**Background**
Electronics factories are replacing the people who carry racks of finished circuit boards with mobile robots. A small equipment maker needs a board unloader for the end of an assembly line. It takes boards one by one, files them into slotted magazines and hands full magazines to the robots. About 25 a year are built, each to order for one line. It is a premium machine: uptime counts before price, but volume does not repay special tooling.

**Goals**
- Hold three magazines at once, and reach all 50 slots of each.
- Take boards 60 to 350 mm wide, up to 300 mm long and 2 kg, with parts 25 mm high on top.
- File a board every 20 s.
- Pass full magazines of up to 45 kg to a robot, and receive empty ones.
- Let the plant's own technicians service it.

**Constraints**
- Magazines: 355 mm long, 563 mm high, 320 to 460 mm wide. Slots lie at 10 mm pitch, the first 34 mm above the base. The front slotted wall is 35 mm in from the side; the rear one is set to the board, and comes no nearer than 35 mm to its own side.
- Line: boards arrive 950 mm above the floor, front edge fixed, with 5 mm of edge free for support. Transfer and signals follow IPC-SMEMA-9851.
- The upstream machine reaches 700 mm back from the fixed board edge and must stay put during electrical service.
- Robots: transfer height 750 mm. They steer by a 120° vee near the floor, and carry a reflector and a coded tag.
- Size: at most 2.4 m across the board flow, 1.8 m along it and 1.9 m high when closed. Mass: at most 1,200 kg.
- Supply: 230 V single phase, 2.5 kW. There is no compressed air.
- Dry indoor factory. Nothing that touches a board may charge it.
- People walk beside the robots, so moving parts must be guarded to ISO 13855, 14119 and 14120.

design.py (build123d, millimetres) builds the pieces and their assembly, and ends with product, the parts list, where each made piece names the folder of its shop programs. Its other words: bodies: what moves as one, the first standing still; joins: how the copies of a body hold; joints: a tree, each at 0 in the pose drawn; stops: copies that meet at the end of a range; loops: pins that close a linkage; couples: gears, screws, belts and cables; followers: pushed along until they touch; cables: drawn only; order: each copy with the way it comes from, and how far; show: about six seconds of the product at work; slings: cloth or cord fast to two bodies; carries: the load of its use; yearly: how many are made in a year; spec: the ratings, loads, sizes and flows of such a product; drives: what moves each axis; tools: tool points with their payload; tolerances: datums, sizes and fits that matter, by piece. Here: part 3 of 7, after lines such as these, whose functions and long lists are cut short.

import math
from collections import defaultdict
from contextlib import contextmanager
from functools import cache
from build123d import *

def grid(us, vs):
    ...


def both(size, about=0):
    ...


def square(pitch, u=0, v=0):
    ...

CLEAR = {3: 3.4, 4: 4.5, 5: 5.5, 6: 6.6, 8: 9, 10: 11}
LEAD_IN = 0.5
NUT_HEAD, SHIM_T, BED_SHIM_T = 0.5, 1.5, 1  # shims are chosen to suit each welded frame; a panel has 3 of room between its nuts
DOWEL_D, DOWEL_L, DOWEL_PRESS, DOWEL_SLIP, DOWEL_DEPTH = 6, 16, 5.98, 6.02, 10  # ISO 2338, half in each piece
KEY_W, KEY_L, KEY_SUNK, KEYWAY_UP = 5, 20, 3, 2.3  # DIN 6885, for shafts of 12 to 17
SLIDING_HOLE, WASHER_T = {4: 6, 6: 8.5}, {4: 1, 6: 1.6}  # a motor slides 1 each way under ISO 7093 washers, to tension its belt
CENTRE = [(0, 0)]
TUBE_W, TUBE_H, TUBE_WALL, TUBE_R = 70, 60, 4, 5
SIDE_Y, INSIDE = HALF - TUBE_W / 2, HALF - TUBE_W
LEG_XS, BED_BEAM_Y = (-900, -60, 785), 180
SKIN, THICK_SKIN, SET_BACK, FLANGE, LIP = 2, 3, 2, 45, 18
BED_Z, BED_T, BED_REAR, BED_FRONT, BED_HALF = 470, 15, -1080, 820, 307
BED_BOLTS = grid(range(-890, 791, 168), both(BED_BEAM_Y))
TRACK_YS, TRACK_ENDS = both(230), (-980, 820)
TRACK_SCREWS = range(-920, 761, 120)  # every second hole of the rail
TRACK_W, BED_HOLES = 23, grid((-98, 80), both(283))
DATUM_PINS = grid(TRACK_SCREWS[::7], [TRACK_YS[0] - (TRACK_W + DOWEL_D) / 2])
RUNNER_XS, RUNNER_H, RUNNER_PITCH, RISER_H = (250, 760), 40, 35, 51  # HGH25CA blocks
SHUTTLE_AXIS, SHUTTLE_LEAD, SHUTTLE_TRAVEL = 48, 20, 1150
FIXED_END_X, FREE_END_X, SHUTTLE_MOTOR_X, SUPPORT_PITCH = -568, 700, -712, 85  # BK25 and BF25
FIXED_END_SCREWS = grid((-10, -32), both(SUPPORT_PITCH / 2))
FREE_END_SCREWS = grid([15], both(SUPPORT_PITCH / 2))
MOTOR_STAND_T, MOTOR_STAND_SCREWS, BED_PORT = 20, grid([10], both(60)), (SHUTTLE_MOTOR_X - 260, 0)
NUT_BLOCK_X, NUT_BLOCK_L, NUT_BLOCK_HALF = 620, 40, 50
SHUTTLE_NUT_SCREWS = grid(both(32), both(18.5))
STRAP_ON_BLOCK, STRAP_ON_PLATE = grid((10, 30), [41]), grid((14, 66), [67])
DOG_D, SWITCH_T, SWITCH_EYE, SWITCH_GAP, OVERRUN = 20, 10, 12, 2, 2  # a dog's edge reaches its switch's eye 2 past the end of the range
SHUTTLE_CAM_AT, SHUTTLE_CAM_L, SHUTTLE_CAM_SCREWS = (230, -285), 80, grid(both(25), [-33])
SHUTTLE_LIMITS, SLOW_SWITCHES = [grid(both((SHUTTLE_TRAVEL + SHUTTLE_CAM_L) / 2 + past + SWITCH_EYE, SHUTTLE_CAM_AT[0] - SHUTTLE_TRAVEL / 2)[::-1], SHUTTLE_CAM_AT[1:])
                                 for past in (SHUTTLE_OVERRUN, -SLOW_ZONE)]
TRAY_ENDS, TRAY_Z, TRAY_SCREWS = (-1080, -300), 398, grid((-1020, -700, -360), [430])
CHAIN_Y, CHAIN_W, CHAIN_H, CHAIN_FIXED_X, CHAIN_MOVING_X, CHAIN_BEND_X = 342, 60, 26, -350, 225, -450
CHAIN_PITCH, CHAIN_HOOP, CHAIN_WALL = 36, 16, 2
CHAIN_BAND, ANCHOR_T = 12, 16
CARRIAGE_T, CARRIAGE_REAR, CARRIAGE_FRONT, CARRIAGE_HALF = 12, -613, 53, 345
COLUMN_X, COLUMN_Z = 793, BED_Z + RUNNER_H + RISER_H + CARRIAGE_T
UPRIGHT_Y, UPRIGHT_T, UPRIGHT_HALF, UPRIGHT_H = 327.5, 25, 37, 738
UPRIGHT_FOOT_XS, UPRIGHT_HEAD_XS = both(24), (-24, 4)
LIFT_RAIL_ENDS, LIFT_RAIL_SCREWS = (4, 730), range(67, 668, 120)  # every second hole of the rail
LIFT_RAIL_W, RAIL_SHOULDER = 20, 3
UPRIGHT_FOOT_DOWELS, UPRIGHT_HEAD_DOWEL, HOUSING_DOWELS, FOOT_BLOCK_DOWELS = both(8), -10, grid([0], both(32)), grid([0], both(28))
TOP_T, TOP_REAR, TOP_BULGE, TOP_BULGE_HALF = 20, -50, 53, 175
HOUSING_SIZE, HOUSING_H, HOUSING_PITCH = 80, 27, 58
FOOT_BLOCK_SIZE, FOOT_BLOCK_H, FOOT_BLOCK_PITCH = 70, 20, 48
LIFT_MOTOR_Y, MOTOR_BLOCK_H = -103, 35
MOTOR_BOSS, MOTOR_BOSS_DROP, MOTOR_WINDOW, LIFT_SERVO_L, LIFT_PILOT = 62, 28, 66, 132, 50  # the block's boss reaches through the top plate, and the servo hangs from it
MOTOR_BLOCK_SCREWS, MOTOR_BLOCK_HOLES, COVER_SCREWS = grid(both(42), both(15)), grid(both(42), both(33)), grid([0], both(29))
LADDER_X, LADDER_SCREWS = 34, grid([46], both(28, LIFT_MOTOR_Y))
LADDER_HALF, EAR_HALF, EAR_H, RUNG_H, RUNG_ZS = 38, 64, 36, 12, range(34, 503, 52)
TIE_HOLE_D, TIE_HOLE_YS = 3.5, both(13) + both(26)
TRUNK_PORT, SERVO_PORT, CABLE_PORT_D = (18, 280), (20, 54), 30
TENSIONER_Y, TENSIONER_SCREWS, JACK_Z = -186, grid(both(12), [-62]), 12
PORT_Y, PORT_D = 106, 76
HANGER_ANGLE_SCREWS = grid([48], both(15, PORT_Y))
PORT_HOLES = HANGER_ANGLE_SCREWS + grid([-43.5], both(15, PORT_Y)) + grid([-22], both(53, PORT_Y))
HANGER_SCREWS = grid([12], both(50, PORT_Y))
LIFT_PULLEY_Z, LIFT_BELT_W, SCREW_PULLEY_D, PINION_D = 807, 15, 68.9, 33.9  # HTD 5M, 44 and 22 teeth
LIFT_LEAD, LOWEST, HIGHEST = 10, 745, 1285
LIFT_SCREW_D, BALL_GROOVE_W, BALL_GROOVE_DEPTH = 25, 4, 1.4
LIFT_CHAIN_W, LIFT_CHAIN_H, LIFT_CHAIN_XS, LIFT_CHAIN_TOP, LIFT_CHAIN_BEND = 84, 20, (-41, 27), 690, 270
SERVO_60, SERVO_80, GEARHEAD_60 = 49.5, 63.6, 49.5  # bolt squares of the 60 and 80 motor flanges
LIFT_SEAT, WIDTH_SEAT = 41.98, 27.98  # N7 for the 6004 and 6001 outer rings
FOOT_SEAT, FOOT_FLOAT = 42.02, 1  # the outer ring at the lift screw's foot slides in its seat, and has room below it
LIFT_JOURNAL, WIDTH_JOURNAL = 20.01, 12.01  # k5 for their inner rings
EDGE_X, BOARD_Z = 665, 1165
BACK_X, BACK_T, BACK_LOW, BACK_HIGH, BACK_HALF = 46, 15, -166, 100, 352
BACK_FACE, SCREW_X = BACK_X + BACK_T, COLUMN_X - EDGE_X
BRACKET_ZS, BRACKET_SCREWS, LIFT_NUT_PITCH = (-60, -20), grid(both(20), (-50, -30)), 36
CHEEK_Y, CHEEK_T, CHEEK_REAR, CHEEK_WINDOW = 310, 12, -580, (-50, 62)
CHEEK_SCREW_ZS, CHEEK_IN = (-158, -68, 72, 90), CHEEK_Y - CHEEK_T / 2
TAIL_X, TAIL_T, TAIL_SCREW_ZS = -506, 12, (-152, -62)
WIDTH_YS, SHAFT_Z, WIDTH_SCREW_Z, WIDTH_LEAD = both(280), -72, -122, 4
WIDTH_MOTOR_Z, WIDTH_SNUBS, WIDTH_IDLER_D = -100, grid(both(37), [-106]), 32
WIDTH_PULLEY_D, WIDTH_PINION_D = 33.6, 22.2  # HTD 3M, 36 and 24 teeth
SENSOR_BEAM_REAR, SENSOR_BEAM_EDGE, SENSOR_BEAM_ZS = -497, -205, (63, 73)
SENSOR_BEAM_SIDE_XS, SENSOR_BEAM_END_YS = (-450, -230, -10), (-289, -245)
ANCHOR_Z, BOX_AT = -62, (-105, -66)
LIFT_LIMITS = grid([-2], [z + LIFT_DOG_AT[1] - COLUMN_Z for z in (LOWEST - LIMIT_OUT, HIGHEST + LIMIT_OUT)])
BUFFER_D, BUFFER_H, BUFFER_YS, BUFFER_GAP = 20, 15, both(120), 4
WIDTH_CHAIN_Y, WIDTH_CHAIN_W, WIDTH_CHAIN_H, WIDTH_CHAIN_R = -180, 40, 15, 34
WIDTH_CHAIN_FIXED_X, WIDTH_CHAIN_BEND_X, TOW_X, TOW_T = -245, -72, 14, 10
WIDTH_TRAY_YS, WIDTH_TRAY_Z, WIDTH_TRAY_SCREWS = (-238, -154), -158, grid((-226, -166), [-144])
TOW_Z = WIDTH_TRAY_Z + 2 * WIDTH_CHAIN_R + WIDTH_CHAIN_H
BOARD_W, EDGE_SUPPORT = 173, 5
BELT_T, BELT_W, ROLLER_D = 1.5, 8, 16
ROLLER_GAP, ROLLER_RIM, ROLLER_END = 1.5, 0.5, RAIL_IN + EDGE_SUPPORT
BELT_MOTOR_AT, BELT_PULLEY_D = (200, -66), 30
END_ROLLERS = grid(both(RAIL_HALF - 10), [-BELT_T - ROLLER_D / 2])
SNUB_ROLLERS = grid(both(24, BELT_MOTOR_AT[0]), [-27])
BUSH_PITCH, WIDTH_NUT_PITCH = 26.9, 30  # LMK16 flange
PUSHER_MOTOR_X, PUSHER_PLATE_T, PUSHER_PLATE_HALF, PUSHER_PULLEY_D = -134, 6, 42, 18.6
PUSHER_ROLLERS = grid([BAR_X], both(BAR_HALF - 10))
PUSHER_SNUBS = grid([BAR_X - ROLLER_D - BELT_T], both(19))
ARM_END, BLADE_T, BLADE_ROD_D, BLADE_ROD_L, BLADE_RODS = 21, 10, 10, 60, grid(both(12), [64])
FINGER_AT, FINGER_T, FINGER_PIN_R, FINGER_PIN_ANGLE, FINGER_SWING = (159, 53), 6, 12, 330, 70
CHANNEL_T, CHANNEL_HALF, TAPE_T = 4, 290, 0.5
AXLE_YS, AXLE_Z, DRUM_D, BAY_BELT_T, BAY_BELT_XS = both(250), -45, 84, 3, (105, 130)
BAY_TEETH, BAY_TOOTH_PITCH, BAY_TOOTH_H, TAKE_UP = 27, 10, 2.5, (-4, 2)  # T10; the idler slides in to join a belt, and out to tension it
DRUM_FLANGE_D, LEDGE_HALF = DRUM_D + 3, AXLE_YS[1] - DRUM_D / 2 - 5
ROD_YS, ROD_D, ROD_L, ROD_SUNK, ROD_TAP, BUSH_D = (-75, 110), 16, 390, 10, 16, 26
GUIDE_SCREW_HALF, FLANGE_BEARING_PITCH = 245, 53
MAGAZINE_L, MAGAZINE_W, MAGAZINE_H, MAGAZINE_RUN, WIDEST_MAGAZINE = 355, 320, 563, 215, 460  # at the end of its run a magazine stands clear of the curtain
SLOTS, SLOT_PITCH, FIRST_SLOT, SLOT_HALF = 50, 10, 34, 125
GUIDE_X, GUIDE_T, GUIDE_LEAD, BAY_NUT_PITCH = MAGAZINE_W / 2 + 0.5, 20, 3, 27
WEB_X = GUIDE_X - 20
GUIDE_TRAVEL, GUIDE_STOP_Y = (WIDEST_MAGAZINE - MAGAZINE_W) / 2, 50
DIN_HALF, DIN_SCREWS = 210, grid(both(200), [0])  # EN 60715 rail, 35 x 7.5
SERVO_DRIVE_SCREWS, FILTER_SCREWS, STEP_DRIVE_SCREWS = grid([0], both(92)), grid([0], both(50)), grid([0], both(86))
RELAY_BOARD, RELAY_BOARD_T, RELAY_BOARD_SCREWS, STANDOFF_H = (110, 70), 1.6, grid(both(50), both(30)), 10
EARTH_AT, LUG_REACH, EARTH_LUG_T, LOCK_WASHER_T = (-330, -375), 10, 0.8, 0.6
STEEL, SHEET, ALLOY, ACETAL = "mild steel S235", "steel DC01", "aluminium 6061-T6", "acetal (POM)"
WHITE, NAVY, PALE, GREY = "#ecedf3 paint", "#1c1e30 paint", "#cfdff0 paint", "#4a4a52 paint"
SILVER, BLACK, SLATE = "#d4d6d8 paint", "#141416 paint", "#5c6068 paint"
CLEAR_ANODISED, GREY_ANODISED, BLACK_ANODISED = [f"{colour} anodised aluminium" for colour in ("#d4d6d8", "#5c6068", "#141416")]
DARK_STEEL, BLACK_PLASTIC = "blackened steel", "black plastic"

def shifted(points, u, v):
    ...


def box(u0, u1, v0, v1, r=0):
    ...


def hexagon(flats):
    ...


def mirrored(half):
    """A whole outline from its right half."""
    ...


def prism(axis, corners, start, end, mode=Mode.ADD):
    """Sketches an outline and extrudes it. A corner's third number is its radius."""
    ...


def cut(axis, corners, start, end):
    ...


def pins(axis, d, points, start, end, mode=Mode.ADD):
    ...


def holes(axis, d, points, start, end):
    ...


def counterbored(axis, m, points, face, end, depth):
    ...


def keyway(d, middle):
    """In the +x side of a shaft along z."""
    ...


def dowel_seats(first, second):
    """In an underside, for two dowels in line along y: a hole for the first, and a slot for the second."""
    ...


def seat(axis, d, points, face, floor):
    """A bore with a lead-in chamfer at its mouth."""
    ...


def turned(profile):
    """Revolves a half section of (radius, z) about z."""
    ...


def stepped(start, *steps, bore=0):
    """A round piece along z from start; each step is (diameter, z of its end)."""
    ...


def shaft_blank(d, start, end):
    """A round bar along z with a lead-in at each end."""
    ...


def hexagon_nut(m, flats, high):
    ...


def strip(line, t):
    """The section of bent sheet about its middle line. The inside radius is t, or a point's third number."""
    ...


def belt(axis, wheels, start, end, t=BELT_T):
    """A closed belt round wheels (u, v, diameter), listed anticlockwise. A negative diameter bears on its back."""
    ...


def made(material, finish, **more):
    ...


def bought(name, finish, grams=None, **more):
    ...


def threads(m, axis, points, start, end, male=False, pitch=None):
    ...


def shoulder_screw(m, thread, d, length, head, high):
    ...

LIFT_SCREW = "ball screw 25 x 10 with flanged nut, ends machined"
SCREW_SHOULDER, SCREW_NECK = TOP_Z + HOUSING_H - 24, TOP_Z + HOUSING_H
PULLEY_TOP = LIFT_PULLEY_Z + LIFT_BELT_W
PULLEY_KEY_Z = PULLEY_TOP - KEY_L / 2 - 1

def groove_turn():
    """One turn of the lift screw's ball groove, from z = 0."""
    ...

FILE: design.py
@bought(LIFT_SCREW, DARK_STEEL, 2900, material="hardened shaft steel", threads=threads(20, "z", CENTRE, SCREW_NECK - 2, SCREW_NECK + 10, male=True, pitch=1))
def make_lift_screw():
    turn = groove_turn()
    with BuildPart() as screw:
        stepped(FOOT_BLOCK_H - 13, (LIFT_JOURNAL, FOOT_BLOCK_H), (LIFT_SCREW_D, SCREW_SHOULDER), (LIFT_JOURNAL, SCREW_NECK - 2), (20, SCREW_NECK + 10), (15, PULLEY_TOP + 3))
        keyway(15, PULLEY_KEY_Z)
        with Locations(*[Pos(0, 0, z) * Rot(0, 0, 90) for z in range(FOOT_BLOCK_H + LIFT_LEAD, UPRIGHT_H, LIFT_LEAD)]):
            add(turn, mode=Mode.SUBTRACT)
    return screw.part


@bought(LIFT_SCREW, "steel", 620, material="bearing steel 100Cr6")
def make_lift_nut():
    with BuildPart() as nut:
        stepped(-10, (62, 0), (40, 75), bore=25.05)
        prism("z", box(*both(24), *both(35)), -10, 75, Mode.INTERSECT)
        holes("z", CLEAR[6], square(LIFT_NUT_PITCH), -10, 0)
    return nut.part


@bought("self-locking bearing nut M20 x 1", DARK_STEEL, 30, material="steel", threads=threads(20, "z", CENTRE, 0, 8, pitch=1))
def make_lock_nut():
    with BuildPart() as nut:
        stepped(0, (26, 1), bore=20)
        prism("z", hexagon(30), 1, 8)
        holes("z", 20, CENTRE, 1, 8)
    return nut.part


WIDTH_SCREW = "lead screw Tr16 x 4 with flanged nut, ends machined"
WIDTH_NUT_SCREWS = grid([0], both(WIDTH_NUT_PITCH / 2))


@bought(WIDTH_SCREW, DARK_STEEL, 740, material="steel C45")
def make_width_screw():
    with BuildPart() as screw:
        stepped(TAIL_X + 2, (WIDTH_JOURNAL, TAIL_X + TAIL_T), (16, BACK_X), (WIDTH_JOURNAL, BACK_X + 8), (12, BACK_FACE + 20))
        cut("z", box(5.5, 8, *both(8)), BACK_FACE + 10, BACK_FACE + 20)
    return screw.part


@bought(WIDTH_SCREW, "bronze", 75, material="phosphor bronze", threads=threads(4, "z", WIDTH_NUT_SCREWS, 0, 6))
def make_width_nut():
    with BuildPart() as nut:
        stepped(-20, (22, 0), (38, 6), bore=16.05)
        holes("z", 4, WIDTH_NUT_SCREWS, 0, 6)
    return nut.part


@bought("flanged linear ball bushing LMK16UU", "steel", 120, material="bearing steel 100Cr6")
def make_ball_bushing():
    with BuildPart() as bush:
        prism("z", box(*both(18.5), *both(18.5), 4), -6, 0)
        pins("z", 28, CENTRE, 0, 31)
        holes("z", 16.04, CENTRE, -6, 31)
        holes("z", CLEAR[4], square(BUSH_PITCH), -6, 0)
    return bush.part


def bearing_ring(bore, outside, width):
    with BuildPart() as ring:
        stepped(0, (outside, width), bore=bore)
    return ring.part


@bought("BEARING 6004", "steel")
def make_lift_bearing_outer():
    return bearing_ring(27.1, 42, 12)


@bought("BEARING 6004", "steel")
def make_lift_bearing_inner():
    return bearing_ring(20, 27, 12)


@bought("BEARING 6001", "steel")
def make_width_bearing_outer():
    return bearing_ring(17.2, 28, 8)


@bought("BEARING 6001", "steel")
def make_width_bearing_inner():
    return bearing_ring(12, 17.1, 8)


FLANGE_BEARING = "two-bolt flange bearing UFL002, sealed, with clamp collar"
FLANGE_BEARING_SCREWS = grid([0], both(FLANGE_BEARING_PITCH / 2))


@bought(FLANGE_BEARING, "zinc", 60, material="zinc")
def make_flange_bearing():
    with BuildPart() as housing:
        prism("z", [(0, -46, 7), (23, 0, 18), (0, 46, 7), (-23, 0, 18)], 0, 8)
        pins("z", 36, CENTRE, 8, 13)
        holes("z", 24.05, CENTRE, 0, 13)
        holes("z", CLEAR[6], FLANGE_BEARING_SCREWS, 0, 8)
    return housing.part


@bought(FLANGE_BEARING, "steel", 35, material="bearing steel 100Cr6")
def make_flange_bearing_ring():
    with BuildPart() as ring:
        stepped(1, (24, 13.05), (27, 18), bore=15)
    return ring.part


@bought("press-in self-aligning bush 16 x 26 for sheet, oiled bronze ball in a flanged cup, tilts 5 degrees", "bronze", 30, material="sintered bronze")
def make_rod_bush():
    """The ball and its cup are drawn as one"""
    with BuildPart() as bush:
        stepped(-9, (BUSH_D + 0.04, 0), (BUSH_D + 4, 3), bore=ROD_D + 0.08)
    return bush.part


@bought("clamp collar 16 x 30 x 11", DARK_STEEL, 42, material="steel")
def make_stop_collar():
    with BuildPart() as collar:
        stepped(0, (30, 11), bore=16)
        cut("z", box(0, 30, *both(0.75)), 0, 11)
    return collar.part


@bought("ISO 7379 shoulder screw 8 x 90, M6", DARK_STEEL, 42, material="steel", threads=threads(6, "z", CENTRE, 0, -12, male=True))
def make_guide_stop():
    with BuildPart() as pin:
        shoulder_screw(6, 12, 8, GUIDE_X - WEB_X + GUIDE_TRAVEL, 13, 5.5)
    return pin.part


ROLLER, WIDTH_IDLER = "flanged stud idler roller 16 x 10, M5, shielded ball bearings", "stud idler roller 32 x 10, M5, shielded ball bearings"


def idler_stud(gap, end):
    with BuildPart() as stud:
        stepped(-8, (5, 0), (10, gap - 0.05), (8, end - 1.45), (10, end))
        cut("z", hexagon(3), end - 3.5, end)
    return stud.part


def idler_wheel(gap, *steps):
    with BuildPart() as wheel:
        end = steps[-1][1]
        stepped(gap, *steps, bore=8.05)
        holes("z", 10.5, CENTRE, end - 1.5, end)
    return wheel.part


@bought(ROLLER, "steel", 7, material="steel", threads=threads(5, "z", CENTRE, 0, -8, male=True))
def make_roller_stud():
    return idler_stud(ROLLER_GAP, ROLLER_END)


@bought(ROLLER, DARK_STEEL, 10, material="bearing steel 100Cr6")
def make_roller():
    """Its flanges track the belt, and stay 0.5 under the board."""
    return idler_wheel(ROLLER_GAP, (ROLLER_D + 2, ROLLER_GAP + ROLLER_RIM), (ROLLER_D, ROLLER_END - ROLLER_RIM), (ROLLER_D + 2, ROLLER_END))


@bought(WIDTH_IDLER, "steel", 7, material="steel", threads=threads(5, "z", CENTRE, 0, -8, male=True))
def make_width_idler_stud():
    return idler_stud(3, 13)


@bought(WIDTH_IDLER, DARK_STEEL, 45, material="bearing steel 100Cr6")
def make_width_idler():
    return idler_wheel(3, (WIDTH_IDLER_D, 13))


def timing_pulley(d, bore, width, hub, m, keyed=False):
    """The belt lies from z = 0 to width, and the hub with its set screw above it. The teeth are left plain"""
    with BuildPart() as pulley:
        end = width + 1.5 + 2 * m
        stepped(-1.5, (d + 5, -0.5), (d, width + 0.5), (d + 5, width + 1.5), (hub, end), bore=bore)
        holes("x", m, [(0, end - m)], 0, hub / 2)
        if keyed:
            cut("z", box(0, bore / 2 + KEYWAY_UP, *both(KEY_W / 2)), -1.5, end)
    return pulley.part


def hub_thread(bore, width, hub, m, keyed=False):
    return threads(m, "x", [(0, width + 1.5 + m)], bore / 2 + KEYWAY_UP * keyed, hub / 2)


SMALL_BELT_W = 9
PULLEYS = {  # outside diameter, bore, belt width, hub, set screw, keyway
    "Screw pulley": (SCREW_PULLEY_D, 15, LIFT_BELT_W, 30, 4, True), "Pinion pulley": (PINION_D, 14, LIFT_BELT_W, 28, 4, True),
    "Width pulley": (WIDTH_PULLEY_D, 12, SMALL_BELT_W, 22, 3), "Width pinion": (WIDTH_PINION_D, 8, SMALL_BELT_W, 18, 3),
    "Pusher pulley": (PUSHER_PULLEY_D, 8, SMALL_BELT_W, 18, 3)}


@bought("timing pulley HTD 5M, 44 teeth, bore 15 with keyway", SLATE, 190, material="aluminium", threads=hub_thread(*PULLEYS["Screw pulley"][1:]))
def make_screw_pulley():
    return timing_pulley(*PULLEYS["Screw pulley"])


@bought("timing pulley HTD 5M, 22 teeth, bore 14 with keyway", SLATE, 48, material="aluminium", threads=hub_thread(*PULLEYS["Pinion pulley"][1:]))
def make_pinion_pulley():
    return timing_pulley(*PULLEYS["Pinion pulley"])


@bought("timing pulley HTD 3M, 36 teeth, bore 12", SLATE, 30, material="aluminium", threads=hub_thread(*PULLEYS["Width pulley"][1:]))
def make_width_pulley():
    return timing_pulley(*PULLEYS["Width pulley"])


@bought("timing pulley HTD 3M, 24 teeth, bore 8", SLATE, 15, material="aluminium", threads=hub_thread(*PULLEYS["Width pinion"][1:]))
def make_width_pinion():
    return timing_pulley(*PULLEYS["Width pinion"])


@bought("timing pulley GT2, 30 teeth, bore 8", BLACK, 11, material="aluminium", threads=hub_thread(*PULLEYS["Pusher pulley"][1:]))
def make_pusher_pulley():
    return timing_pulley(*PULLEYS["Pusher pulley"])


DRUM_HUB_X, DRUM_HUB_D = BAY_BELT_XS[0] - 10, 40


@bought("flanged timing pulley T10, 27 teeth, for a 25 belt, bore 20", "aluminium", 460, material="aluminium", threads=threads(6, "x", [(0, DRUM_HUB_X)], 10, DRUM_HUB_D / 2))
def make_bay_pulley():
    """The teeth are left plain"""
    with BuildPart() as pulley:
        inner, outer = BAY_BELT_XS[0] - 0.5, BAY_BELT_XS[1] + 0.5
        stepped(DRUM_HUB_X - 8, (DRUM_HUB_D, inner - 2), (DRUM_FLANGE_D, inner), (DRUM_D, outer), (DRUM_FLANGE_D, outer + 2))
        seat("z", 20, CENTRE, outer + 2, DRUM_HUB_X - 8)
        holes("x", 6, [(0, DRUM_HUB_X)], 0, DRUM_HUB_D / 2)
    return pulley.part


@bought("timing belt HTD 5M, 375 x 15", "black rubber", 22, material="rubber CR")
def make_lift_belt():
    with BuildPart() as loop:
        belt("z", [(0, 0, SCREW_PULLEY_D), (0, LIFT_MOTOR_Y, PINION_D)], 0, LIFT_BELT_W, 2)
    return loop.part


@bought("timing belt HTD 3M, 1263 x 9", "black rubber", 28, material="rubber CR")
def make_width_belt():
    """The idlers press its upper run round the pinion, 8 teeth in mesh; the teeth of the two runs stay 13 apart."""
    left, right = [(y, WIDTH_SCREW_Z, WIDTH_PULLEY_D) for y in WIDTH_YS]
    first, second = [(*at, -WIDTH_IDLER_D) for at in WIDTH_SNUBS]
    with BuildPart() as loop:
        belt("x", [left, right, second, (0, WIDTH_MOTOR_Z, WIDTH_PINION_D), first], 0, SMALL_BELT_W, 1.2)
    return loop.part


@bought("timing belt GT2, 1308 x 9", "black rubber", 18, material="rubber CR")
def make_pusher_belt():
    first, second = [(*at, -ROLLER_D) for at in PUSHER_SNUBS]
    with BuildPart() as loop:
        belt("z", [*[(*at, ROLLER_D) for at in PUSHER_ROLLERS], second, (PUSHER_MOTOR_X, 0, PUSHER_PULLEY_D), first], 0, SMALL_BELT_W)
    return loop.part


@bought("antistatic elastic edge belt 8 x 1.5, endless, 1790 long", "black rubber", 26, material="rubber NBR")
def make_board_belt():
    """Stretched 5% onto its rollers."""
    left, right = [(*at, ROLLER_D) for at in END_ROLLERS]
    first, second = [(*at, -ROLLER_D) for at in SNUB_ROLLERS]
    with BuildPart() as loop:
        belt("x", [left, first, (*BELT_MOTOR_AT, BELT_PULLEY_D), second, right], *both(BELT_W / 2))
    return loop.part


@bought("antistatic timing belt T10, 1270 x 25, open-ended with a pinned finger joint, nylon-faced teeth, grip back", "black rubber", 175, material="TPU")
def make_bay_belt():
    """It is threaded round its pulleys and pinned, so it is changed with the bay in place. Its teeth are drawn where they slide on the tape"""
    with BuildPart() as loop:
        sides, root, tip = both((BAY_BELT_XS[1] - BAY_BELT_XS[0]) / 2), -BAY_BELT_T, -BAY_BELT_T - BAY_TOOTH_H
        belt("x", [(y, AXLE_Z, DRUM_D) for y in AXLE_YS], *sides, BAY_BELT_T)
        teeth = range(-200, 201, BAY_TOOTH_PITCH)
        comb = [at for y in teeth for at in ((y - 2.65, root), (y - 1.75, tip), (y + 1.75, tip), (y + 2.65, root))]
        prism("x", [*comb, (comb[-1][0], root + 1), (comb[0][0], root + 1)], *sides)
    return loop.part


TAPE_TOP = -BAY_BELT_T - BAY_TOOTH_H


@bought("self-adhesive nylon slide tape 30 x 0.5", "white plastic", material="PA6")
def make_slide_tape():
    with BuildPart() as tape:
        prism("z", box(*both(15), *both(LEDGE_HALF)), TAPE_TOP - TAPE_T, TAPE_TOP)
    return tape.part


def chain_screws(width, end):
    return grid([end - 12], both((width - CHAIN_BAND) / 2))


def chain_hoop(width, high, length, side):
    with BuildPart() as hoop:
        prism("x", mirrored([(width / 2 - side, high - CHAIN_WALL), (width / 2 - side, 0), (width / 2, 0), (width / 2, high)]), *both(length / 2))
    return hoop.part

def cable_chain(width, high, gap, fixed, moving):
    """A link chain in a U. The bend is at x = 0, the fixed run on z = 0, the moving one gap above it."""
    outer, inner = gap / 2, gap / 2 - CHAIN_WALL
    runs = [Pos(x, 0) for x in range(20, int(fixed) - 34, CHAIN_PITCH)] + [Pos(x, 0, gap) * Rot(180, 0, 0) for x in range(20, int(moving) - 34, CHAIN_PITCH)]
    count = int(math.pi * (outer - high) / (CHAIN_HOOP + 8))
    bend = [Pos(0, 0, outer) * Rot(0, (k + 0.5) * 180 / count, 0) * Pos(0, 0, -inner - 0.4) for k in range(count)]

    def hairpin(thick, short, start, end):
        r = outer - thick
        prism("y", [(fixed - short, 0), (fixed - short, thick), (-r, thick, r), (-r, gap - thick, r), (moving - short, gap - thick),
                    (moving - short, gap), (-outer, gap, outer), (-outer, 0, outer)], start, end)

    with BuildPart() as chain:
        hairpin(CHAIN_WALL, 0, *both(width / 2))
        for side in (-1, 1):
            hairpin(high, 22, side * width / 2, side * (width / 2 - CHAIN_WALL))
        with Locations(*[link * Pos(-CHAIN_PITCH / 2, 0, CHAIN_WALL) for link in runs]):  # the seams between the links
            Box(1, width, high - CHAIN_WALL, align=(Align.CENTER, Align.CENTER, Align.MIN), mode=Mode.SUBTRACT)
        with Locations(*runs):
            add(chain_hoop(width, high, CHAIN_HOOP, CHAIN_WALL))
        with Locations(*bend):
            add(chain_hoop(width, high - CHAIN_WALL, CHAIN_HOOP / 2, CHAIN_WALL))
        holes("z", CLEAR[4], chain_screws(width, fixed), 0, CHAIN_WALL)
        holes("z", CLEAR[4], chain_screws(width, moving), gap - CHAIN_WALL, gap)
    return chain.part


def chain_bracket(width, high):
    """Holds the chain's last link; the cables pass under its bridge."""
    with BuildPart() as bracket:
        add(chain_hoop(width, high - CHAIN_WALL, 16, CHAIN_BAND))
        holes("z", 4, chain_screws(width, 12), 0, high)
    return bracket.part


def chain_ends(width, high, gap, fixed, moving):
    return Pos(fixed - 12, 0, CHAIN_WALL), Pos(moving - 12, 0, gap - CHAIN_WALL) * Rot(180, 0, 0)


SHUTTLE_CHAIN = (CHAIN_W, CHAIN_H, COLUMN_Z - CARRIAGE_T - ANCHOR_T - TRAY_Z, CHAIN_FIXED_X + 12 - CHAIN_BEND_X, CHAIN_MOVING_X + 12 - CHAIN_BEND_X)
LIFT_CHAIN = (LIFT_CHAIN_W, LIFT_CHAIN_H, LIFT_CHAIN_XS[1] - LIFT_CHAIN_XS[0] + LIFT_CHAIN_H, LIFT_CHAIN_TOP - LIFT_CHAIN_BEND, BOARD_Z + ANCHOR_Z + 12 - COLUMN_Z - LIFT_CHAIN_BEND)
WIDTH_CHAIN = (WIDTH_CHAIN_W, WIDTH_CHAIN_H, TOW_Z - WIDTH_TRAY_Z, WIDTH_CHAIN_BEND_X - WIDTH_CHAIN_FIXED_X + 12, WIDTH_CHAIN_BEND_X + BOARD_W - TOW_X + 12)


# Each chain's links, with their pins and stops, are drawn as one piece that folds between its two ends
@bought("cable drag chain 60 x 26, links of 36, bend radius 60, self-supporting to 1200", BLACK_PLASTIC, material="PA6")
def make_shuttle_chain():
    return cable_chain(*SHUTTLE_CHAIN)


@bought("cable drag chain 84 x 20, links of 36, bend radius 34", BLACK_PLASTIC, material="PA6")
def make_lift_chain():
    return cable_chain(*LIFT_CHAIN)


@bought("cable drag chain 40 x 15, links of 36, bend radius 34, self-supporting to 600", BLACK_PLASTIC, material="PA6")
def make_width_chain():
    return cable_chain(*WIDTH_CHAIN)


@bought("end bracket for a 60 cable carrier", BLACK_PLASTIC, material="PA6-GF30", threads=threads(4, "z", chain_screws(CHAIN_W, 12), 0, CHAIN_H - CHAIN_WALL))
def make_shuttle_chain_bracket():
    return chain_bracket(CHAIN_W, CHAIN_H)


@bought("end bracket for an 84 cable carrier", BLACK_PLASTIC, material="PA6-GF30", threads=threads(4, "z", chain_screws(LIFT_CHAIN_W, 12), 0, LIFT_CHAIN_H - CHAIN_WALL))
def make_lift_chain_bracket():
    return chain_bracket(LIFT_CHAIN_W, LIFT_CHAIN_H)


@bought("end bracket for a 40 cable carrier", BLACK_PLASTIC, material="PA6-GF30", threads=threads(4, "z", chain_screws(WIDTH_CHAIN_W, 12), 0, WIDTH_CHAIN_H - CHAIN_WALL))
def make_width_chain_bracket():
    return chain_bracket(WIDTH_CHAIN_W, WIDTH_CHAIN_H)


@bought("shoulder screw 5 x 6.5, M4 x 6", "stainless steel", 3, material="steel", threads=threads(4, "z", CENTRE, 0, -6, male=True))
def make_finger_screw():
    with BuildPart() as pin:
        shoulder_screw(4, 6, 5, FINGER_T + 0.5, 9, 4)
    return pin.part


@bought("ISO 7379 shoulder screw 10 x 60, M8", DARK_STEEL, 50, material="steel", threads=threads(8, "z", CENTRE, 0, -13, male=True))
def make_blade_rod():
    with BuildPart() as pin:
        shoulder_screw(8, 13, BLADE_ROD_D - 0.03, BLADE_ROD_L, 16, 7)
    return pin.part


MAGAZINE = "board magazine 355 x 320 x 563, 50 slots"
MAGAZINE_PLATE, MAGAZINE_POST = 18, 24


@bought(MAGAZINE, "#e6e6e0 paint", 3600, material="aluminium", prop=True)
def make_magazine_frame():
    with BuildPart() as frame:
        side, end = MAGAZINE_W / 2, MAGAZINE_L / 2
        waisted = mirrored([(95, 45 - end, 18), (95, -end, 6), (side, -end, 6), (side, end, 6), (95, end, 6), (95, end - 45, 18)])
        for z in (0, MAGAZINE_H - MAGAZINE_PLATE):
            prism("z", waisted, z, z + MAGAZINE_PLATE)
        cut("z", box(*both(60), *both(75), 10), MAGAZINE_PLATE - 2, MAGAZINE_H)
        holes("z", 10, grid(both(78), [0]), 0, MAGAZINE_H)
        with Locations(*[(x, y, MAGAZINE_H / 2) for x, y in grid(both(side - 8), both(end - MAGAZINE_POST / 2 - 2))]):
            Box(12, MAGAZINE_POST, MAGAZINE_H - 2 * MAGAZINE_PLATE)
    return frame.part


@bought(MAGAZINE, "#26262c plastic", 1200, material="PS", prop=True)
def make_magazine_wall():
    with BuildPart() as wall:
        tip, root = SLOT_HALF - 3, SLOT_HALF + 0.5
        comb = [at for z in range(FIRST_SLOT, FIRST_SLOT + SLOTS * SLOT_PITCH, SLOT_PITCH) for at in ((tip, z), (root, z), (root, z + 4), (tip, z + 6))]
        top = MAGAZINE_H - MAGAZINE_PLATE
        prism("y", [(tip, MAGAZINE_PLATE), *comb, (tip, top), (tip + 24, top), (tip + 24, MAGAZINE_PLATE)], *both(MAGAZINE_L / 2 - 2))
    return wall.part


# ---------------------------------------------------------------- switchgear and drives
@bought("DIN rail 35 x 7.5, 420 long", "zinc steel", 145, material="steel")
def make_mounting_rail():
    with BuildPart() as rail:
        prism("x", mirrored([(13.5, 0), (13.5, 6.5), (17.5, 6.5), (17.5, 7.5), (12.5, 7.5), (12.5, 1)]), *both(DIN_HALF))
        holes("z", CLEAR[4], DIN_SCREWS, 0, 1)
    return rail.part


DEVICES = {  # width, length, height
    "Breaker": (36, 85, 76), "Contactor": (45, 85, 95), "Motor supply": (86, 125, 130), "Control supply": (40, 125, 115),
    "Terminal block": (50, 56, 48), "Controller": (150, 100, 80), "Safety controller": (135, 100, 115), "Servo drive": (60, 168, 175),
    "Mains filter": (55, 84, 45), "Stepper drive": (110, 156, 48), "Conveyor drive": (90, 156, 40), "Lift stepper drive": (46, 78, 26),
}


def rail_device(width, length, high):
    """A housing that clips on the DIN rail, with a row of terminals on each shoulder."""
    with BuildPart() as device:
        shoulder = 0.7 * high
        prism("x", mirrored([(length / 2, 3), (length / 2, shoulder), (length / 2 - 18, shoulder), (length / 2 - 18, high, 2)]), *both(width / 2))
        cut("x", mirrored([(17.8, 3), (16.9, 6), (16.9, 6.5), (17.5, 6.5), (17.5, 19), (16, 19), (16, 7.5)]), *both(width / 2))  # two sprung catches
        for side in (-1, 1):
            cut("x", box(*both(0.75, side * 19.5), 3, 19), *both(width / 2))
        with BuildSketch(Plane.XY.offset(shoulder)):
            with Locations(*grid([0], both(length / 2 - 9))):
                Rectangle(width - 8, 10)
        extrude(amount=-8, mode=Mode.SUBTRACT)
    return device.part


def screwed_device(width, length, high, screws):
    """A housing on a foot plate, with a socket strip along its top."""
    with BuildPart() as device:
        prism("z", box(*both(width / 2), *both(screws[1][1] + 7), 3), 0, 3)
        prism("z", box(*both(width / 2), *both(length / 2), 2), 3, high)
        cut("z", box(*both(6), *both(length / 2 - 12)), high - 8, high)
        holes("z", CLEAR[4], screws, 0, 3)
    return device.part


@bought("circuit breaker 230 V C16, two poles, with fuse holder", "light grey plastic", 260, material="PA6 V0")
def make_breaker():
    return rail_device(*DEVICES["Breaker"])


@bought("safety contactor 230 V 18 A, coil 24 V 3 W", "dark grey plastic", 490, material="PA6 V0")
def make_contactor():
    return rail_device(*DEVICES["Contactor"])


@bought("power supply 230 V to 48 V, 480 W", "aluminium", 1600, material="aluminium")
def make_motor_supply():
    return rail_device(*DEVICES["Motor supply"])


@bought("power supply 230 V to 24 V, 240 W", "aluminium", 750, material="aluminium")
def make_control_supply():
    return rail_device(*DEVICES["Control supply"])


@bought("distribution terminal block, brass bars in a housing, 2 x 7 ways, 63 A", "grey plastic", 130, material="PA6 V0")
def make_terminal_block():
    return rail_device(*DEVICES["Terminal block"])


@bought("angled earth ring lug M4, 4 mm2", "zinc steel", 2, material="copper")
def make_earth_lug():
    with BuildPart() as lug:
        prism("z", box(*both(4), -4, LUG_REACH + 4, 3.9), 0, EARTH_LUG_T)
        pins("z", 6, [(0, LUG_REACH)], EARTH_LUG_T, 10)
        holes("z", 4.1, [(0, LUG_REACH)], 3, 10)
        holes("z", 4.3, CENTRE, 0, EARTH_LUG_T)
    return lug.part


@bought("ISO4032 M4", "zinc steel")
def make_earth_nut():
    return hexagon_nut(4, 7, 3.2)


@bought("DIN 6798 serrated lock washer M4", "zinc steel", 0.2, material="spring steel")
def make_lock_washer():
    with BuildPart() as washer:
        stepped(0, (8, LOCK_WASHER_T), bore=4.3)
    return washer.part


@bought("motion PLC with Ethernet and field bus, 32 inputs, 24 outputs, 24 V 12 W", "dark grey plastic", 650, material="PC-ABS V0")
def make_controller():
    return rail_device(*DEVICES["Controller"])


@bought("programmable safety controller, 36 inputs, muting blocks, instant and delayed outputs, safe field bus, 24 V 8 W", "yellow plastic", 600, material="PC-ABS V0")
def make_safety_controller():
    return rail_device(*DEVICES["Safety controller"])


@bought("servo drive 230 V 750 W, 5 A, 15 A peak, safe stop 1, safe operating stop, safely limited speed, braking resistor, brake output, 24 V logic input", "dark grey plastic", 1400, material="aluminium")
def make_servo_drive():
    return screwed_device(*DEVICES["Servo drive"], SERVO_DRIVE_SCREWS)


@bought("mains filter 230 V 16 A", "zinc steel", 450, material="steel")
def make_mains_filter():
    return screwed_device(*DEVICES["Mains filter"], FILTER_SCREWS)


@bought("four-axis closed-loop stepper drive 48 V, 5 A an axis, safe torque off, 24 V logic input", BLACK, 750, material="aluminium")
def make_stepper_drive():
    return screwed_device(*DEVICES["Stepper drive"], STEP_DRIVE_SCREWS)


@bought("three-axis brushless drive 48 V, 3 A an axis, safe torque off, 24 V logic input", BLACK, 550, material="aluminium")
def make_conveyor_drive():
    return screwed_device(*DEVICES["Conveyor drive"], STEP_DRIVE_SCREWS)


BOX_SCREWS = grid([0], both(46))


@bought("compact four-axis closed-loop stepper drive 48 V, 3 A an axis, safe torque off by bus, 24 V logic input, three sensor inputs", BLACK, 170, material="aluminium")
def make_lift_stepper_drive():
    return screwed_device(*DEVICES["Lift stepper drive"], BOX_SCREWS)


@bought("STANDOFF M3x10", "zinc steel")
def make_standoff():
    with BuildPart() as standoff:
        stepped(0, (4.2, STANDOFF_H), bore=3)
    return standoff.part


# ---------------------------------------------------------------- bed and shuttle
@made(STEEL, "#c4c4cc paint")
def make_bed_plate():
    """Cut from plate that is sold ground flat, and shimmed on its beams. One rail lies against three pins; the carriage sets the other."""
    with BuildPart() as bed:
        prism("z", box(BED_REAR, BED_FRONT, *both(BED_HALF), 10), -BED_T, 0)
        holes("z", CLEAR[8], BED_BOLTS, -BED_T, 0)
        holes("z", 6, grid(TRACK_SCREWS, TRACK_YS), -BED_T, 0)
        holes("z", 10, shifted(FIXED_END_SCREWS, FIXED_END_X, 0) + shifted(FREE_END_SCREWS, FREE_END_X, 0), -BED_T, 0)
        holes("z", 8, shifted(MOTOR_STAND_SCREWS, SHUTTLE_MOTOR_X, 0), -BED_T, 0)
        holes("z", 4, SHUTTLE_LIMITS + SLOW_SWITCHES + BED_HOLES, -BED_T, 0)
        holes("z", DOWEL_PRESS, DATUM_PINS, -BED_T, 0)
        holes("z", CABLE_PORT_D, [BED_PORT], -BED_T, 0)
    return bed.part


@made(ALLOY, "aluminium")
def make_motor_stand():
    with BuildPart() as stand:
        prism("x", mirrored([(72, 0), (72, 18), (46, 18, 7), (46, SHUTTLE_AXIS + 40, 4)]), 0, MOTOR_STAND_T)
        seat("x", 70, [(0, SHUTTLE_AXIS)], 0, MOTOR_STAND_T)
        holes("x", 6, square(SERVO_80, 0, SHUTTLE_AXIS), 0, MOTOR_STAND_T)
        holes("z", CLEAR[8], MOTOR_STAND_SCREWS, 0, 18)
    return stand.part


NUT_BLOCK_TOP = COLUMN_Z - BED_Z - SHUTTLE_AXIS - SHIM_T
NUT_BLOCK_SCREWS = [(x, side * y) for x, y in STRAP_ON_BLOCK for side in (-1, 1)]


@made(ALLOY, BLACK_ANODISED)
def make_shuttle_nut_block():
    """It hangs under the straps on shims, chosen to 0.05 with the nut run up to a support, so that the screw alone sets its height."""
    with BuildPart() as block:
        prism("x", box(*both(NUT_BLOCK_HALF), -38, NUT_BLOCK_TOP, 2), 0, NUT_BLOCK_L)
        seat("x", 58, CENTRE, 0, NUT_BLOCK_L)
        holes("x", 6, SHUTTLE_NUT_SCREWS, 0, 16)
        holes("z", 6, NUT_BLOCK_SCREWS, NUT_BLOCK_TOP - 18, NUT_BLOCK_TOP)
    return block.part


STRAP_T = 10


@made(ALLOY, CLEAR_ANODISED)
def make_nut_strap():
    with BuildPart() as strap:
        prism("z", [(0, 31, 2), (42, 31, 2), (42, 55, 6), (80, 55, 2), (80, 79, 2), (0, 79, 2)], *both(STRAP_T / 2))
        holes("z", CLEAR[6], STRAP_ON_BLOCK + STRAP_ON_PLATE, *both(STRAP_T / 2))
    return strap.part


@made(ALLOY, BLACK_ANODISED)
def make_riser():
    with BuildPart() as riser:
        prism("z", box(*both(30), *both(25), 2), 0, RISER_H)
        holes("z", CLEAR[6], square(RUNNER_PITCH), 0, RISER_H)
    return riser.part


RISER_SCREWS = [at for x, y in grid(RUNNER_XS, TRACK_YS) for at in square(RUNNER_PITCH, x - COLUMN_X, y)]
STRAP_SCREWS = [(NUT_BLOCK_X - COLUMN_X + x, side * y) for x, y in STRAP_ON_PLATE for side in (-1, 1)]
TOW_SCREWS = grid([CHAIN_MOVING_X - COLUMN_X], both((CHAIN_W - CHAIN_BAND) / 2, CHAIN_Y))
UPRIGHT_FOOT_SCREWS, UPRIGHT_HEAD_SCREWS = grid(UPRIGHT_FOOT_XS, both(UPRIGHT_Y)), grid(UPRIGHT_HEAD_XS, both(UPRIGHT_Y))
CARRIAGE_DOWELS, HEAD_DOWELS = grid(UPRIGHT_FOOT_DOWELS, both(UPRIGHT_Y)) + FOOT_BLOCK_DOWELS, grid([UPRIGHT_HEAD_DOWEL], both(UPRIGHT_Y))
CAM_ON_CARRIAGE = shifted(SHUTTLE_CAM_SCREWS, SHUTTLE_CAM_AT[0] - COLUMN_X, SHUTTLE_CAM_AT[1])
DOG_L, DOG_TAP = 79, 18
BUFFERS_AT = grid([BACK_X + BACK_T / 2 - SCREW_X], BUFFER_YS)


@made(STEEL, DARK_STEEL)
def make_limit_dog():
    """Trips the lift's limit switches"""
    with BuildPart() as dog:
        shaft_blank(DOG_D, 0, DOG_L)
        holes("z", 6, CENTRE, 0, DOG_TAP)
    return dog.part


@made(SHEET, "zinc steel")
def make_shuttle_cam():
    """Hangs under the carriage, and keeps a slow switch covered to the end of the range"""
    with BuildPart() as cam:
        t, foot = THICK_SKIN, SWITCH_T + SWITCH_GAP - RUNNER_H - RISER_H
        prism("x", strip([(-48, -t / 2), (-16, -t / 2), (-16, foot + t / 2), (12, foot + t / 2)], t), *both(SHUTTLE_CAM_L / 2))
        holes("z", CLEAR[6], SHUTTLE_CAM_SCREWS, -t, 0)
    return cam.part


@made(STEEL, "#2a2a34 paint")
def make_carriage_plate():
    """Cut from plate that is sold ground flat, like the bed; its seats are masked."""
    with BuildPart() as plate:
        ear, tow = CHAIN_Y + CHAIN_W / 2 + 4, TOW_SCREWS[0][0] + 30
        prism("z", [(CARRIAGE_REAR, -CARRIAGE_HALF, 8), (CARRIAGE_FRONT - 12, -CARRIAGE_HALF, 4), (CARRIAGE_FRONT + 2, -CARRIAGE_HALF + 30, 8), (CARRIAGE_FRONT + 2, CARRIAGE_HALF - 30, 8),
                    (CARRIAGE_FRONT - 12, CARRIAGE_HALF, 4), (tow, CARRIAGE_HALF, 8), (tow, ear, 8), (CARRIAGE_REAR, ear, 8)], -CARRIAGE_T, 0)
        cut("z", box(NUT_BLOCK_X - COLUMN_X - 50, FREE_END_X + 22 - COLUMN_X, *both(NUT_BLOCK_HALF + 1), 6), -CARRIAGE_T, 0)
        holes("z", CLEAR[6], RISER_SCREWS, -CARRIAGE_T, 0)
        holes("z", CLEAR[8], UPRIGHT_FOOT_SCREWS, -CARRIAGE_T, 0)
        holes("z", CLEAR[4], TOW_SCREWS, -CARRIAGE_T, 0)
        holes("z", 6, STRAP_SCREWS + square(FOOT_BLOCK_PITCH) + BUFFERS_AT + CAM_ON_CARRIAGE, -CARRIAGE_T, 0)
        holes("z", DOWEL_PRESS, CARRIAGE_DOWELS, -CARRIAGE_T, 0)
        holes("z", 4, LADDER_SCREWS, -CARRIAGE_T, 0)
        holes("z", 20, [(x - COLUMN_X, y) for x, y in BED_BOLTS if x > COLUMN_X + CARRIAGE_REAR], -CARRIAGE_T, 0)  # driver access
        holes("z", CABLE_PORT_D, [TRUNK_PORT, SERVO_PORT], -CARRIAGE_T, 0)
    return plate.part


@made(SHEET, GREY)
def make_chain_tray():
    with BuildPart() as tray:
        t, wall = THICK_SKIN, BED_BEAM_Y + TUBE_W / 2
        prism("x", strip([(wall + t / 2, TRAY_Z + 46), (wall + t / 2, TRAY_Z - t / 2), (INSIDE - 3, TRAY_Z - t / 2)], t), *TRAY_ENDS)
        holes("y", CLEAR[6], TRAY_SCREWS, wall, wall + t)
        holes("z", CLEAR[4], grid([CHAIN_FIXED_X], both((CHAIN_W - CHAIN_BAND) / 2, CHAIN_Y)), TRAY_Z - t, TRAY_Z)
    return tray.part


@made(ALLOY, BLACK_ANODISED)
def make_chain_anchor():
    """Spaces either chain's moving end from its plate."""
    with BuildPart() as anchor:
        prism("z", box(*both(10), *both(LIFT_CHAIN_W / 2 + 1), 2), 0, ANCHOR_T)
        holes("z", CLEAR[4], [(0, y) for width in (CHAIN_W, LIFT_CHAIN_W) for y in both((width - CHAIN_BAND) / 2)], 0, ANCHOR_T)
    return anchor.part


# ---------------------------------------------------------------- column
@made(ALLOY, "#34364a anodised aluminium")
def make_upright():
    """Its rail lies against the shoulder. Two dowels set its foot, and one its head.
    The holes in its foot are reamed with the carriage plate, once it is aligned and bolted, and then eased to a slip fit."""
    with BuildPart() as upright:
        prism("y", box(*both(UPRIGHT_HALF), 0, UPRIGHT_H), *both(UPRIGHT_T / 2))
        prism("y", box(-UPRIGHT_HALF - RAIL_SHOULDER, -UPRIGHT_HALF, 0, UPRIGHT_H), -UPRIGHT_T / 2, -LIFT_RAIL_W / 2)
        holes("z", DOWEL_SLIP, grid(UPRIGHT_FOOT_DOWELS, [0]), 0, DOWEL_DEPTH)
        holes("z", DOWEL_PRESS, [(UPRIGHT_HEAD_DOWEL, 0)], UPRIGHT_H - DOWEL_DEPTH, UPRIGHT_H)
        holes("x", 5, grid([0], LIFT_RAIL_SCREWS), -UPRIGHT_HALF, 16 - UPRIGHT_HALF)
        holes("z", 8, grid(UPRIGHT_FOOT_XS, [0]), 0, 24)
        holes("z", 8, grid(UPRIGHT_HEAD_XS, [0]), UPRIGHT_H - 24, UPRIGHT_H)
        holes("y", 4, LIFT_LIMITS, *both(UPRIGHT_T / 2))
    return upright.part


@made("structural steel S355", SILVER)
def make_top_plate():
    """The lift hangs from it: 170 MPa beside the cable port and the motor's window at the drive's peak."""
    with BuildPart() as plate:
        end = UPRIGHT_Y + UPRIGHT_T / 2
        front = [(UPRIGHT_HALF, end, 2), (UPRIGHT_HALF, TOP_BULGE_HALF, 7), (TOP_BULGE, TOP_BULGE_HALF, 2)]
        prism("z", [(TOP_REAR, -end, 2), *[(x, -y, r) for x, y, r in front], *front[::-1], (TOP_REAR, end, 2)], 0, TOP_T)
        holes("z", 30, CENTRE, 0, TOP_T)
        holes("z", PORT_D, [(0, PORT_Y)], 0, TOP_T)
        cut("z", box(*both(MOTOR_WINDOW / 2), *both(MOTOR_WINDOW / 2, LIFT_MOTOR_Y), 5), 0, TOP_T)
        holes("z", CLEAR[8], UPRIGHT_HEAD_SCREWS, 0, TOP_T)
        holes("z", 6, square(HOUSING_PITCH) + shifted(MOTOR_BLOCK_SCREWS, 0, LIFT_MOTOR_Y), 0, TOP_T)
        holes("z", 5, shifted(TENSIONER_SCREWS, 0, TENSIONER_Y), 0, TOP_T)
        holes("z", 5, HANGER_SCREWS, 0, 14)
        holes("z", 4, LADDER_SCREWS + PORT_HOLES, 0, TOP_T)
        holes("z", DOWEL_SLIP, HEAD_DOWELS, 0, DOWEL_DEPTH)
        holes("z", DOWEL_PRESS, HOUSING_DOWELS, 0, TOP_T)
    return plate.part


END_CLAMP_T = 8


@made(ALLOY, "#3c4046 anodised aluminium")
def make_end_clamp():
    with BuildPart() as clamp:
        prism("z", box(TOP_REAR + 2, 18, *both(UPRIGHT_T / 2), 2), 0, END_CLAMP_T)
        holes("z", CLEAR[8], grid(UPRIGHT_HEAD_XS, [0]), 0, END_CLAMP_T)
    return clamp.part


@made(ALLOY, GREY_ANODISED)
def make_bearing_housing():
    with BuildPart() as housing:
        prism("z", box(*both(HOUSING_SIZE / 2), *both(HOUSING_SIZE / 2), 14), 0, HOUSING_H)
        seat("z", LIFT_SEAT, CENTRE, HOUSING_H, HOUSING_H - 24)
        holes("z", 36, CENTRE, 0, HOUSING_H)
        counterbored("z", 6, square(HOUSING_PITCH), HOUSING_H, 0, 7)
        dowel_seats(*HOUSING_DOWELS)
    return housing.part


@made(ALLOY, BLACK_ANODISED)
def make_foot_block():
    """Takes the lift screw's floating bearing."""
    with BuildPart() as block:
        prism("z", box(*both(FOOT_BLOCK_SIZE / 2), *both(FOOT_BLOCK_SIZE / 2), 6), 0, FOOT_BLOCK_H)
        seat("z", FOOT_SEAT, CENTRE, FOOT_BLOCK_H, FOOT_BLOCK_H - 12 - FOOT_FLOAT)
        holes("z", 36, CENTRE, 0, FOOT_BLOCK_H)
        holes("z", CLEAR[6], square(FOOT_BLOCK_PITCH), 0, FOOT_BLOCK_H)
        dowel_seats(*FOOT_BLOCK_DOWELS)
    return block.part


MOTOR_BLOCK_END, MOTOR_BOSS_END = -58, -TOP_T - MOTOR_BOSS_DROP


@made(ALLOY, CLEAR_ANODISED)
def make_motor_block():
    """Holds the pinion's two bearings and the servo's pilot in line, with the coupling between them. It slides on its wide holes to tension the belt."""
    with BuildPart() as block:
        prism("z", box(*both(TOP_BULGE), MOTOR_BLOCK_END, 41, 3), 0, MOTOR_BLOCK_H)
        prism("z", box(*both(MOTOR_BOSS / 2), *both(MOTOR_BOSS / 2), 5), MOTOR_BOSS_END, 0)
        seat("z", LIFT_SEAT, CENTRE, MOTOR_BLOCK_H, MOTOR_BLOCK_H - 24)
        seat("z", LIFT_PILOT, CENTRE, MOTOR_BOSS_END, MOTOR_BOSS_END + 4)
        holes("z", 36, CENTRE, MOTOR_BOSS_END, MOTOR_BLOCK_H)
        holes("z", 5, square(SERVO_60), MOTOR_BOSS_END, MOTOR_BOSS_END + 17)
        holes("y", CLEAR[6], [(10, MOTOR_BOSS_END + 14)], -MOTOR_BOSS / 2, 0)  # for the key of the coupling's clamp
        holes("z", SLIDING_HOLE[6], MOTOR_BLOCK_SCREWS, 0, MOTOR_BLOCK_H)
        holes("z", 4, COVER_SCREWS, MOTOR_BLOCK_H - 13, MOTOR_BLOCK_H)
        holes("z", 6, MOTOR_BLOCK_HOLES, MOTOR_BLOCK_H - 13, MOTOR_BLOCK_H)
        holes("y", 6, [(0, JACK_Z)], MOTOR_BLOCK_END, MOTOR_BLOCK_END + 20)
    return block.part


@made(SHEET, BLACK)
def make_bearing_cover():
    with BuildPart() as cover:
        prism("z", [(0, -39, 6), (39, 0, 6), (0, 39, 6), (-39, 0, 6)], 0, THICK_SKIN)
        holes("z", 36, CENTRE, 0, THICK_SKIN)
        holes("z", CLEAR[4], COVER_SCREWS, 0, THICK_SKIN)
    return cover.part


PINION_SHOULDER = TOP_T + MOTOR_BLOCK_H - 24
PINION_COLLAR = PINION_SHOULDER - 3
PINION_KEY_ZS = (PINION_COLLAR - KEY_L / 2 - 1.5, PULLEY_KEY_Z - UPRIGHT_H)


@made("steel C45", DARK_STEEL)
def make_pinion_shaft():
    """Its origin is the top plate's underside. Its own two bearings take the belt's pull; the servo gives it only torque."""
    with BuildPart() as shaft:
        foot, neck, top, r = PINION_COLLAR - KEY_L - 3, PINION_SHOULDER + 27, PULLEY_TOP + 2 - UPRIGHT_H, LIFT_JOURNAL / 2
        turned([(0, foot), (7 - LEAD_IN, foot), (7, foot + LEAD_IN), (7, PINION_COLLAR), (13, PINION_COLLAR), (13, PINION_SHOULDER),
                (r, PINION_SHOULDER), (r, neck - LEAD_IN), (r - LEAD_IN, neck), (7, neck), (7, top - LEAD_IN), (7 - LEAD_IN, top), (0, top)])
        for z in PINION_KEY_ZS:
            keyway(14, z)
    return shaft.part


TENSIONER_LUG, TENSIONER_T = 15, 6


@made(ALLOY, BLACK_ANODISED)
def make_tensioner():
    with BuildPart() as block:
        prism("x", [(0, 0), (0, 20), (-TENSIONER_LUG, 20), (-TENSIONER_LUG, TENSIONER_T), (-80, TENSIONER_T), (-80, 0)], *both(20))
        holes("y", CLEAR[6], [(0, JACK_Z)], -TENSIONER_LUG, 0)
        holes("z", CLEAR[5], TENSIONER_SCREWS, 0, TENSIONER_T)
    return block.part


HANGER_FACE = LIFT_CHAIN_XS[1] + LIFT_CHAIN_H / 2
HANGER_CHAIN_SCREWS = [(PORT_Y + y, z) for z, y in chain_screws(LIFT_CHAIN_W, LIFT_CHAIN_TOP)]


@made(SHEET, SILVER)
def make_chain_hanger():
    with BuildPart() as hanger:
        t = SKIN
        prism("y", strip([(-22, UPRIGHT_H - t / 2), (HANGER_FACE + t / 2, UPRIGHT_H - t / 2), (HANGER_FACE + t / 2, LIFT_CHAIN_TOP - 24)], t), *both(59, PORT_Y))
        holes("z", CLEAR[5], HANGER_SCREWS, UPRIGHT_H - t, UPRIGHT_H)
        holes("x", CLEAR[4], HANGER_CHAIN_SCREWS, HANGER_FACE, HANGER_FACE + t)
    return hanger.part


@made(SHEET, SILVER)
def make_hanger_angle():
    """Braces the hanger to the top plate's front edge."""
    with BuildPart() as angle:
        t, middle = SKIN, HANGER_FACE + 1.5 * SKIN
        prism("y", strip([(TOP_BULGE, UPRIGHT_H - t / 2), (middle, UPRIGHT_H - t / 2), (middle, LIFT_CHAIN_TOP - 24)], t), *both(LIFT_CHAIN_W / 2, PORT_Y))
        holes("z", CLEAR[4], HANGER_ANGLE_SCREWS, UPRIGHT_H - t, UPRIGHT_H)
        holes("x", CLEAR[4], HANGER_CHAIN_SCREWS, *both(t / 2, middle))
    return angle.part


@made(SHEET, SILVER)
def make_cable_ladder():
    """Leads the lift servo's cables up from the carriage. They are tied to its rungs."""
    with BuildPart() as ladder:
        t, top = SKIN, UPRIGHT_H
        prism("y", strip([(TOP_BULGE, t / 2), (LADDER_X, t / 2), (LADDER_X, top - t / 2), (TOP_BULGE, top - t / 2)], t), *both(EAR_HALF, LIFT_MOTOR_Y))
        half = [(LADDER_HALF, 0), (LADDER_HALF, top - EAR_H, 2), (EAR_HALF - 14, top - EAR_H, 6), (EAR_HALF, top - EAR_H / 2, 6), (EAR_HALF, top)]
        prism("x", [(LIFT_MOTOR_Y + y, *rest) for y, *rest in mirrored(half)], LADDER_X - t, TOP_BULGE, Mode.INTERSECT)
        for low, high in zip(RUNG_ZS, [*RUNG_ZS[1:], top - 10]):
            cut("x", box(*both(28, LIFT_MOTOR_Y), low + RUNG_H / 2, high - RUNG_H / 2, 3), *both(t / 2, LADDER_X))
        holes("x", TIE_HOLE_D, shifted(grid(TIE_HOLE_YS, RUNG_ZS), LIFT_MOTOR_Y, 0), *both(t / 2, LADDER_X))
        holes("z", CLEAR[4], LADDER_SCREWS, 0, top)
    return ladder.part


# ---------------------------------------------------------------- lift
SHAFTS_AT, WIDTH_SCREWS_AT = grid(WIDTH_YS, [SHAFT_Z]), grid(WIDTH_YS, [WIDTH_SCREW_Z])
SHAFT_SINK, SHAFT_TAP = 3, 22
CHEEK_SCREWS, BEAM_SCREW_Z = grid(both(CHEEK_Y), CHEEK_SCREW_ZS), sum(SENSOR_BEAM_ZS) / 2
ANCHOR_SCREWS = grid(both((LIFT_CHAIN_W - CHAIN_BAND) / 2, PORT_Y), [ANCHOR_Z])
BOX_ON_PLATE = [(BOX_AT[0] + y, BOX_AT[1]) for x, y in BOX_SCREWS]
BACK_WINDOW_ZS, BUFFER_NOTCH = (-96, -25), COLUMN_Z + BUFFER_H + BUFFER_GAP - LOWEST
BEAM_END_SCREWS = grid(SENSOR_BEAM_END_YS, [BEAM_SCREW_Z])
BACK_HOLES = grid([side * y for side in (-1, 1) for y in SENSOR_BEAM_END_YS], (BEAM_SCREW_Z, BEAM_SCREW_Z - 30))
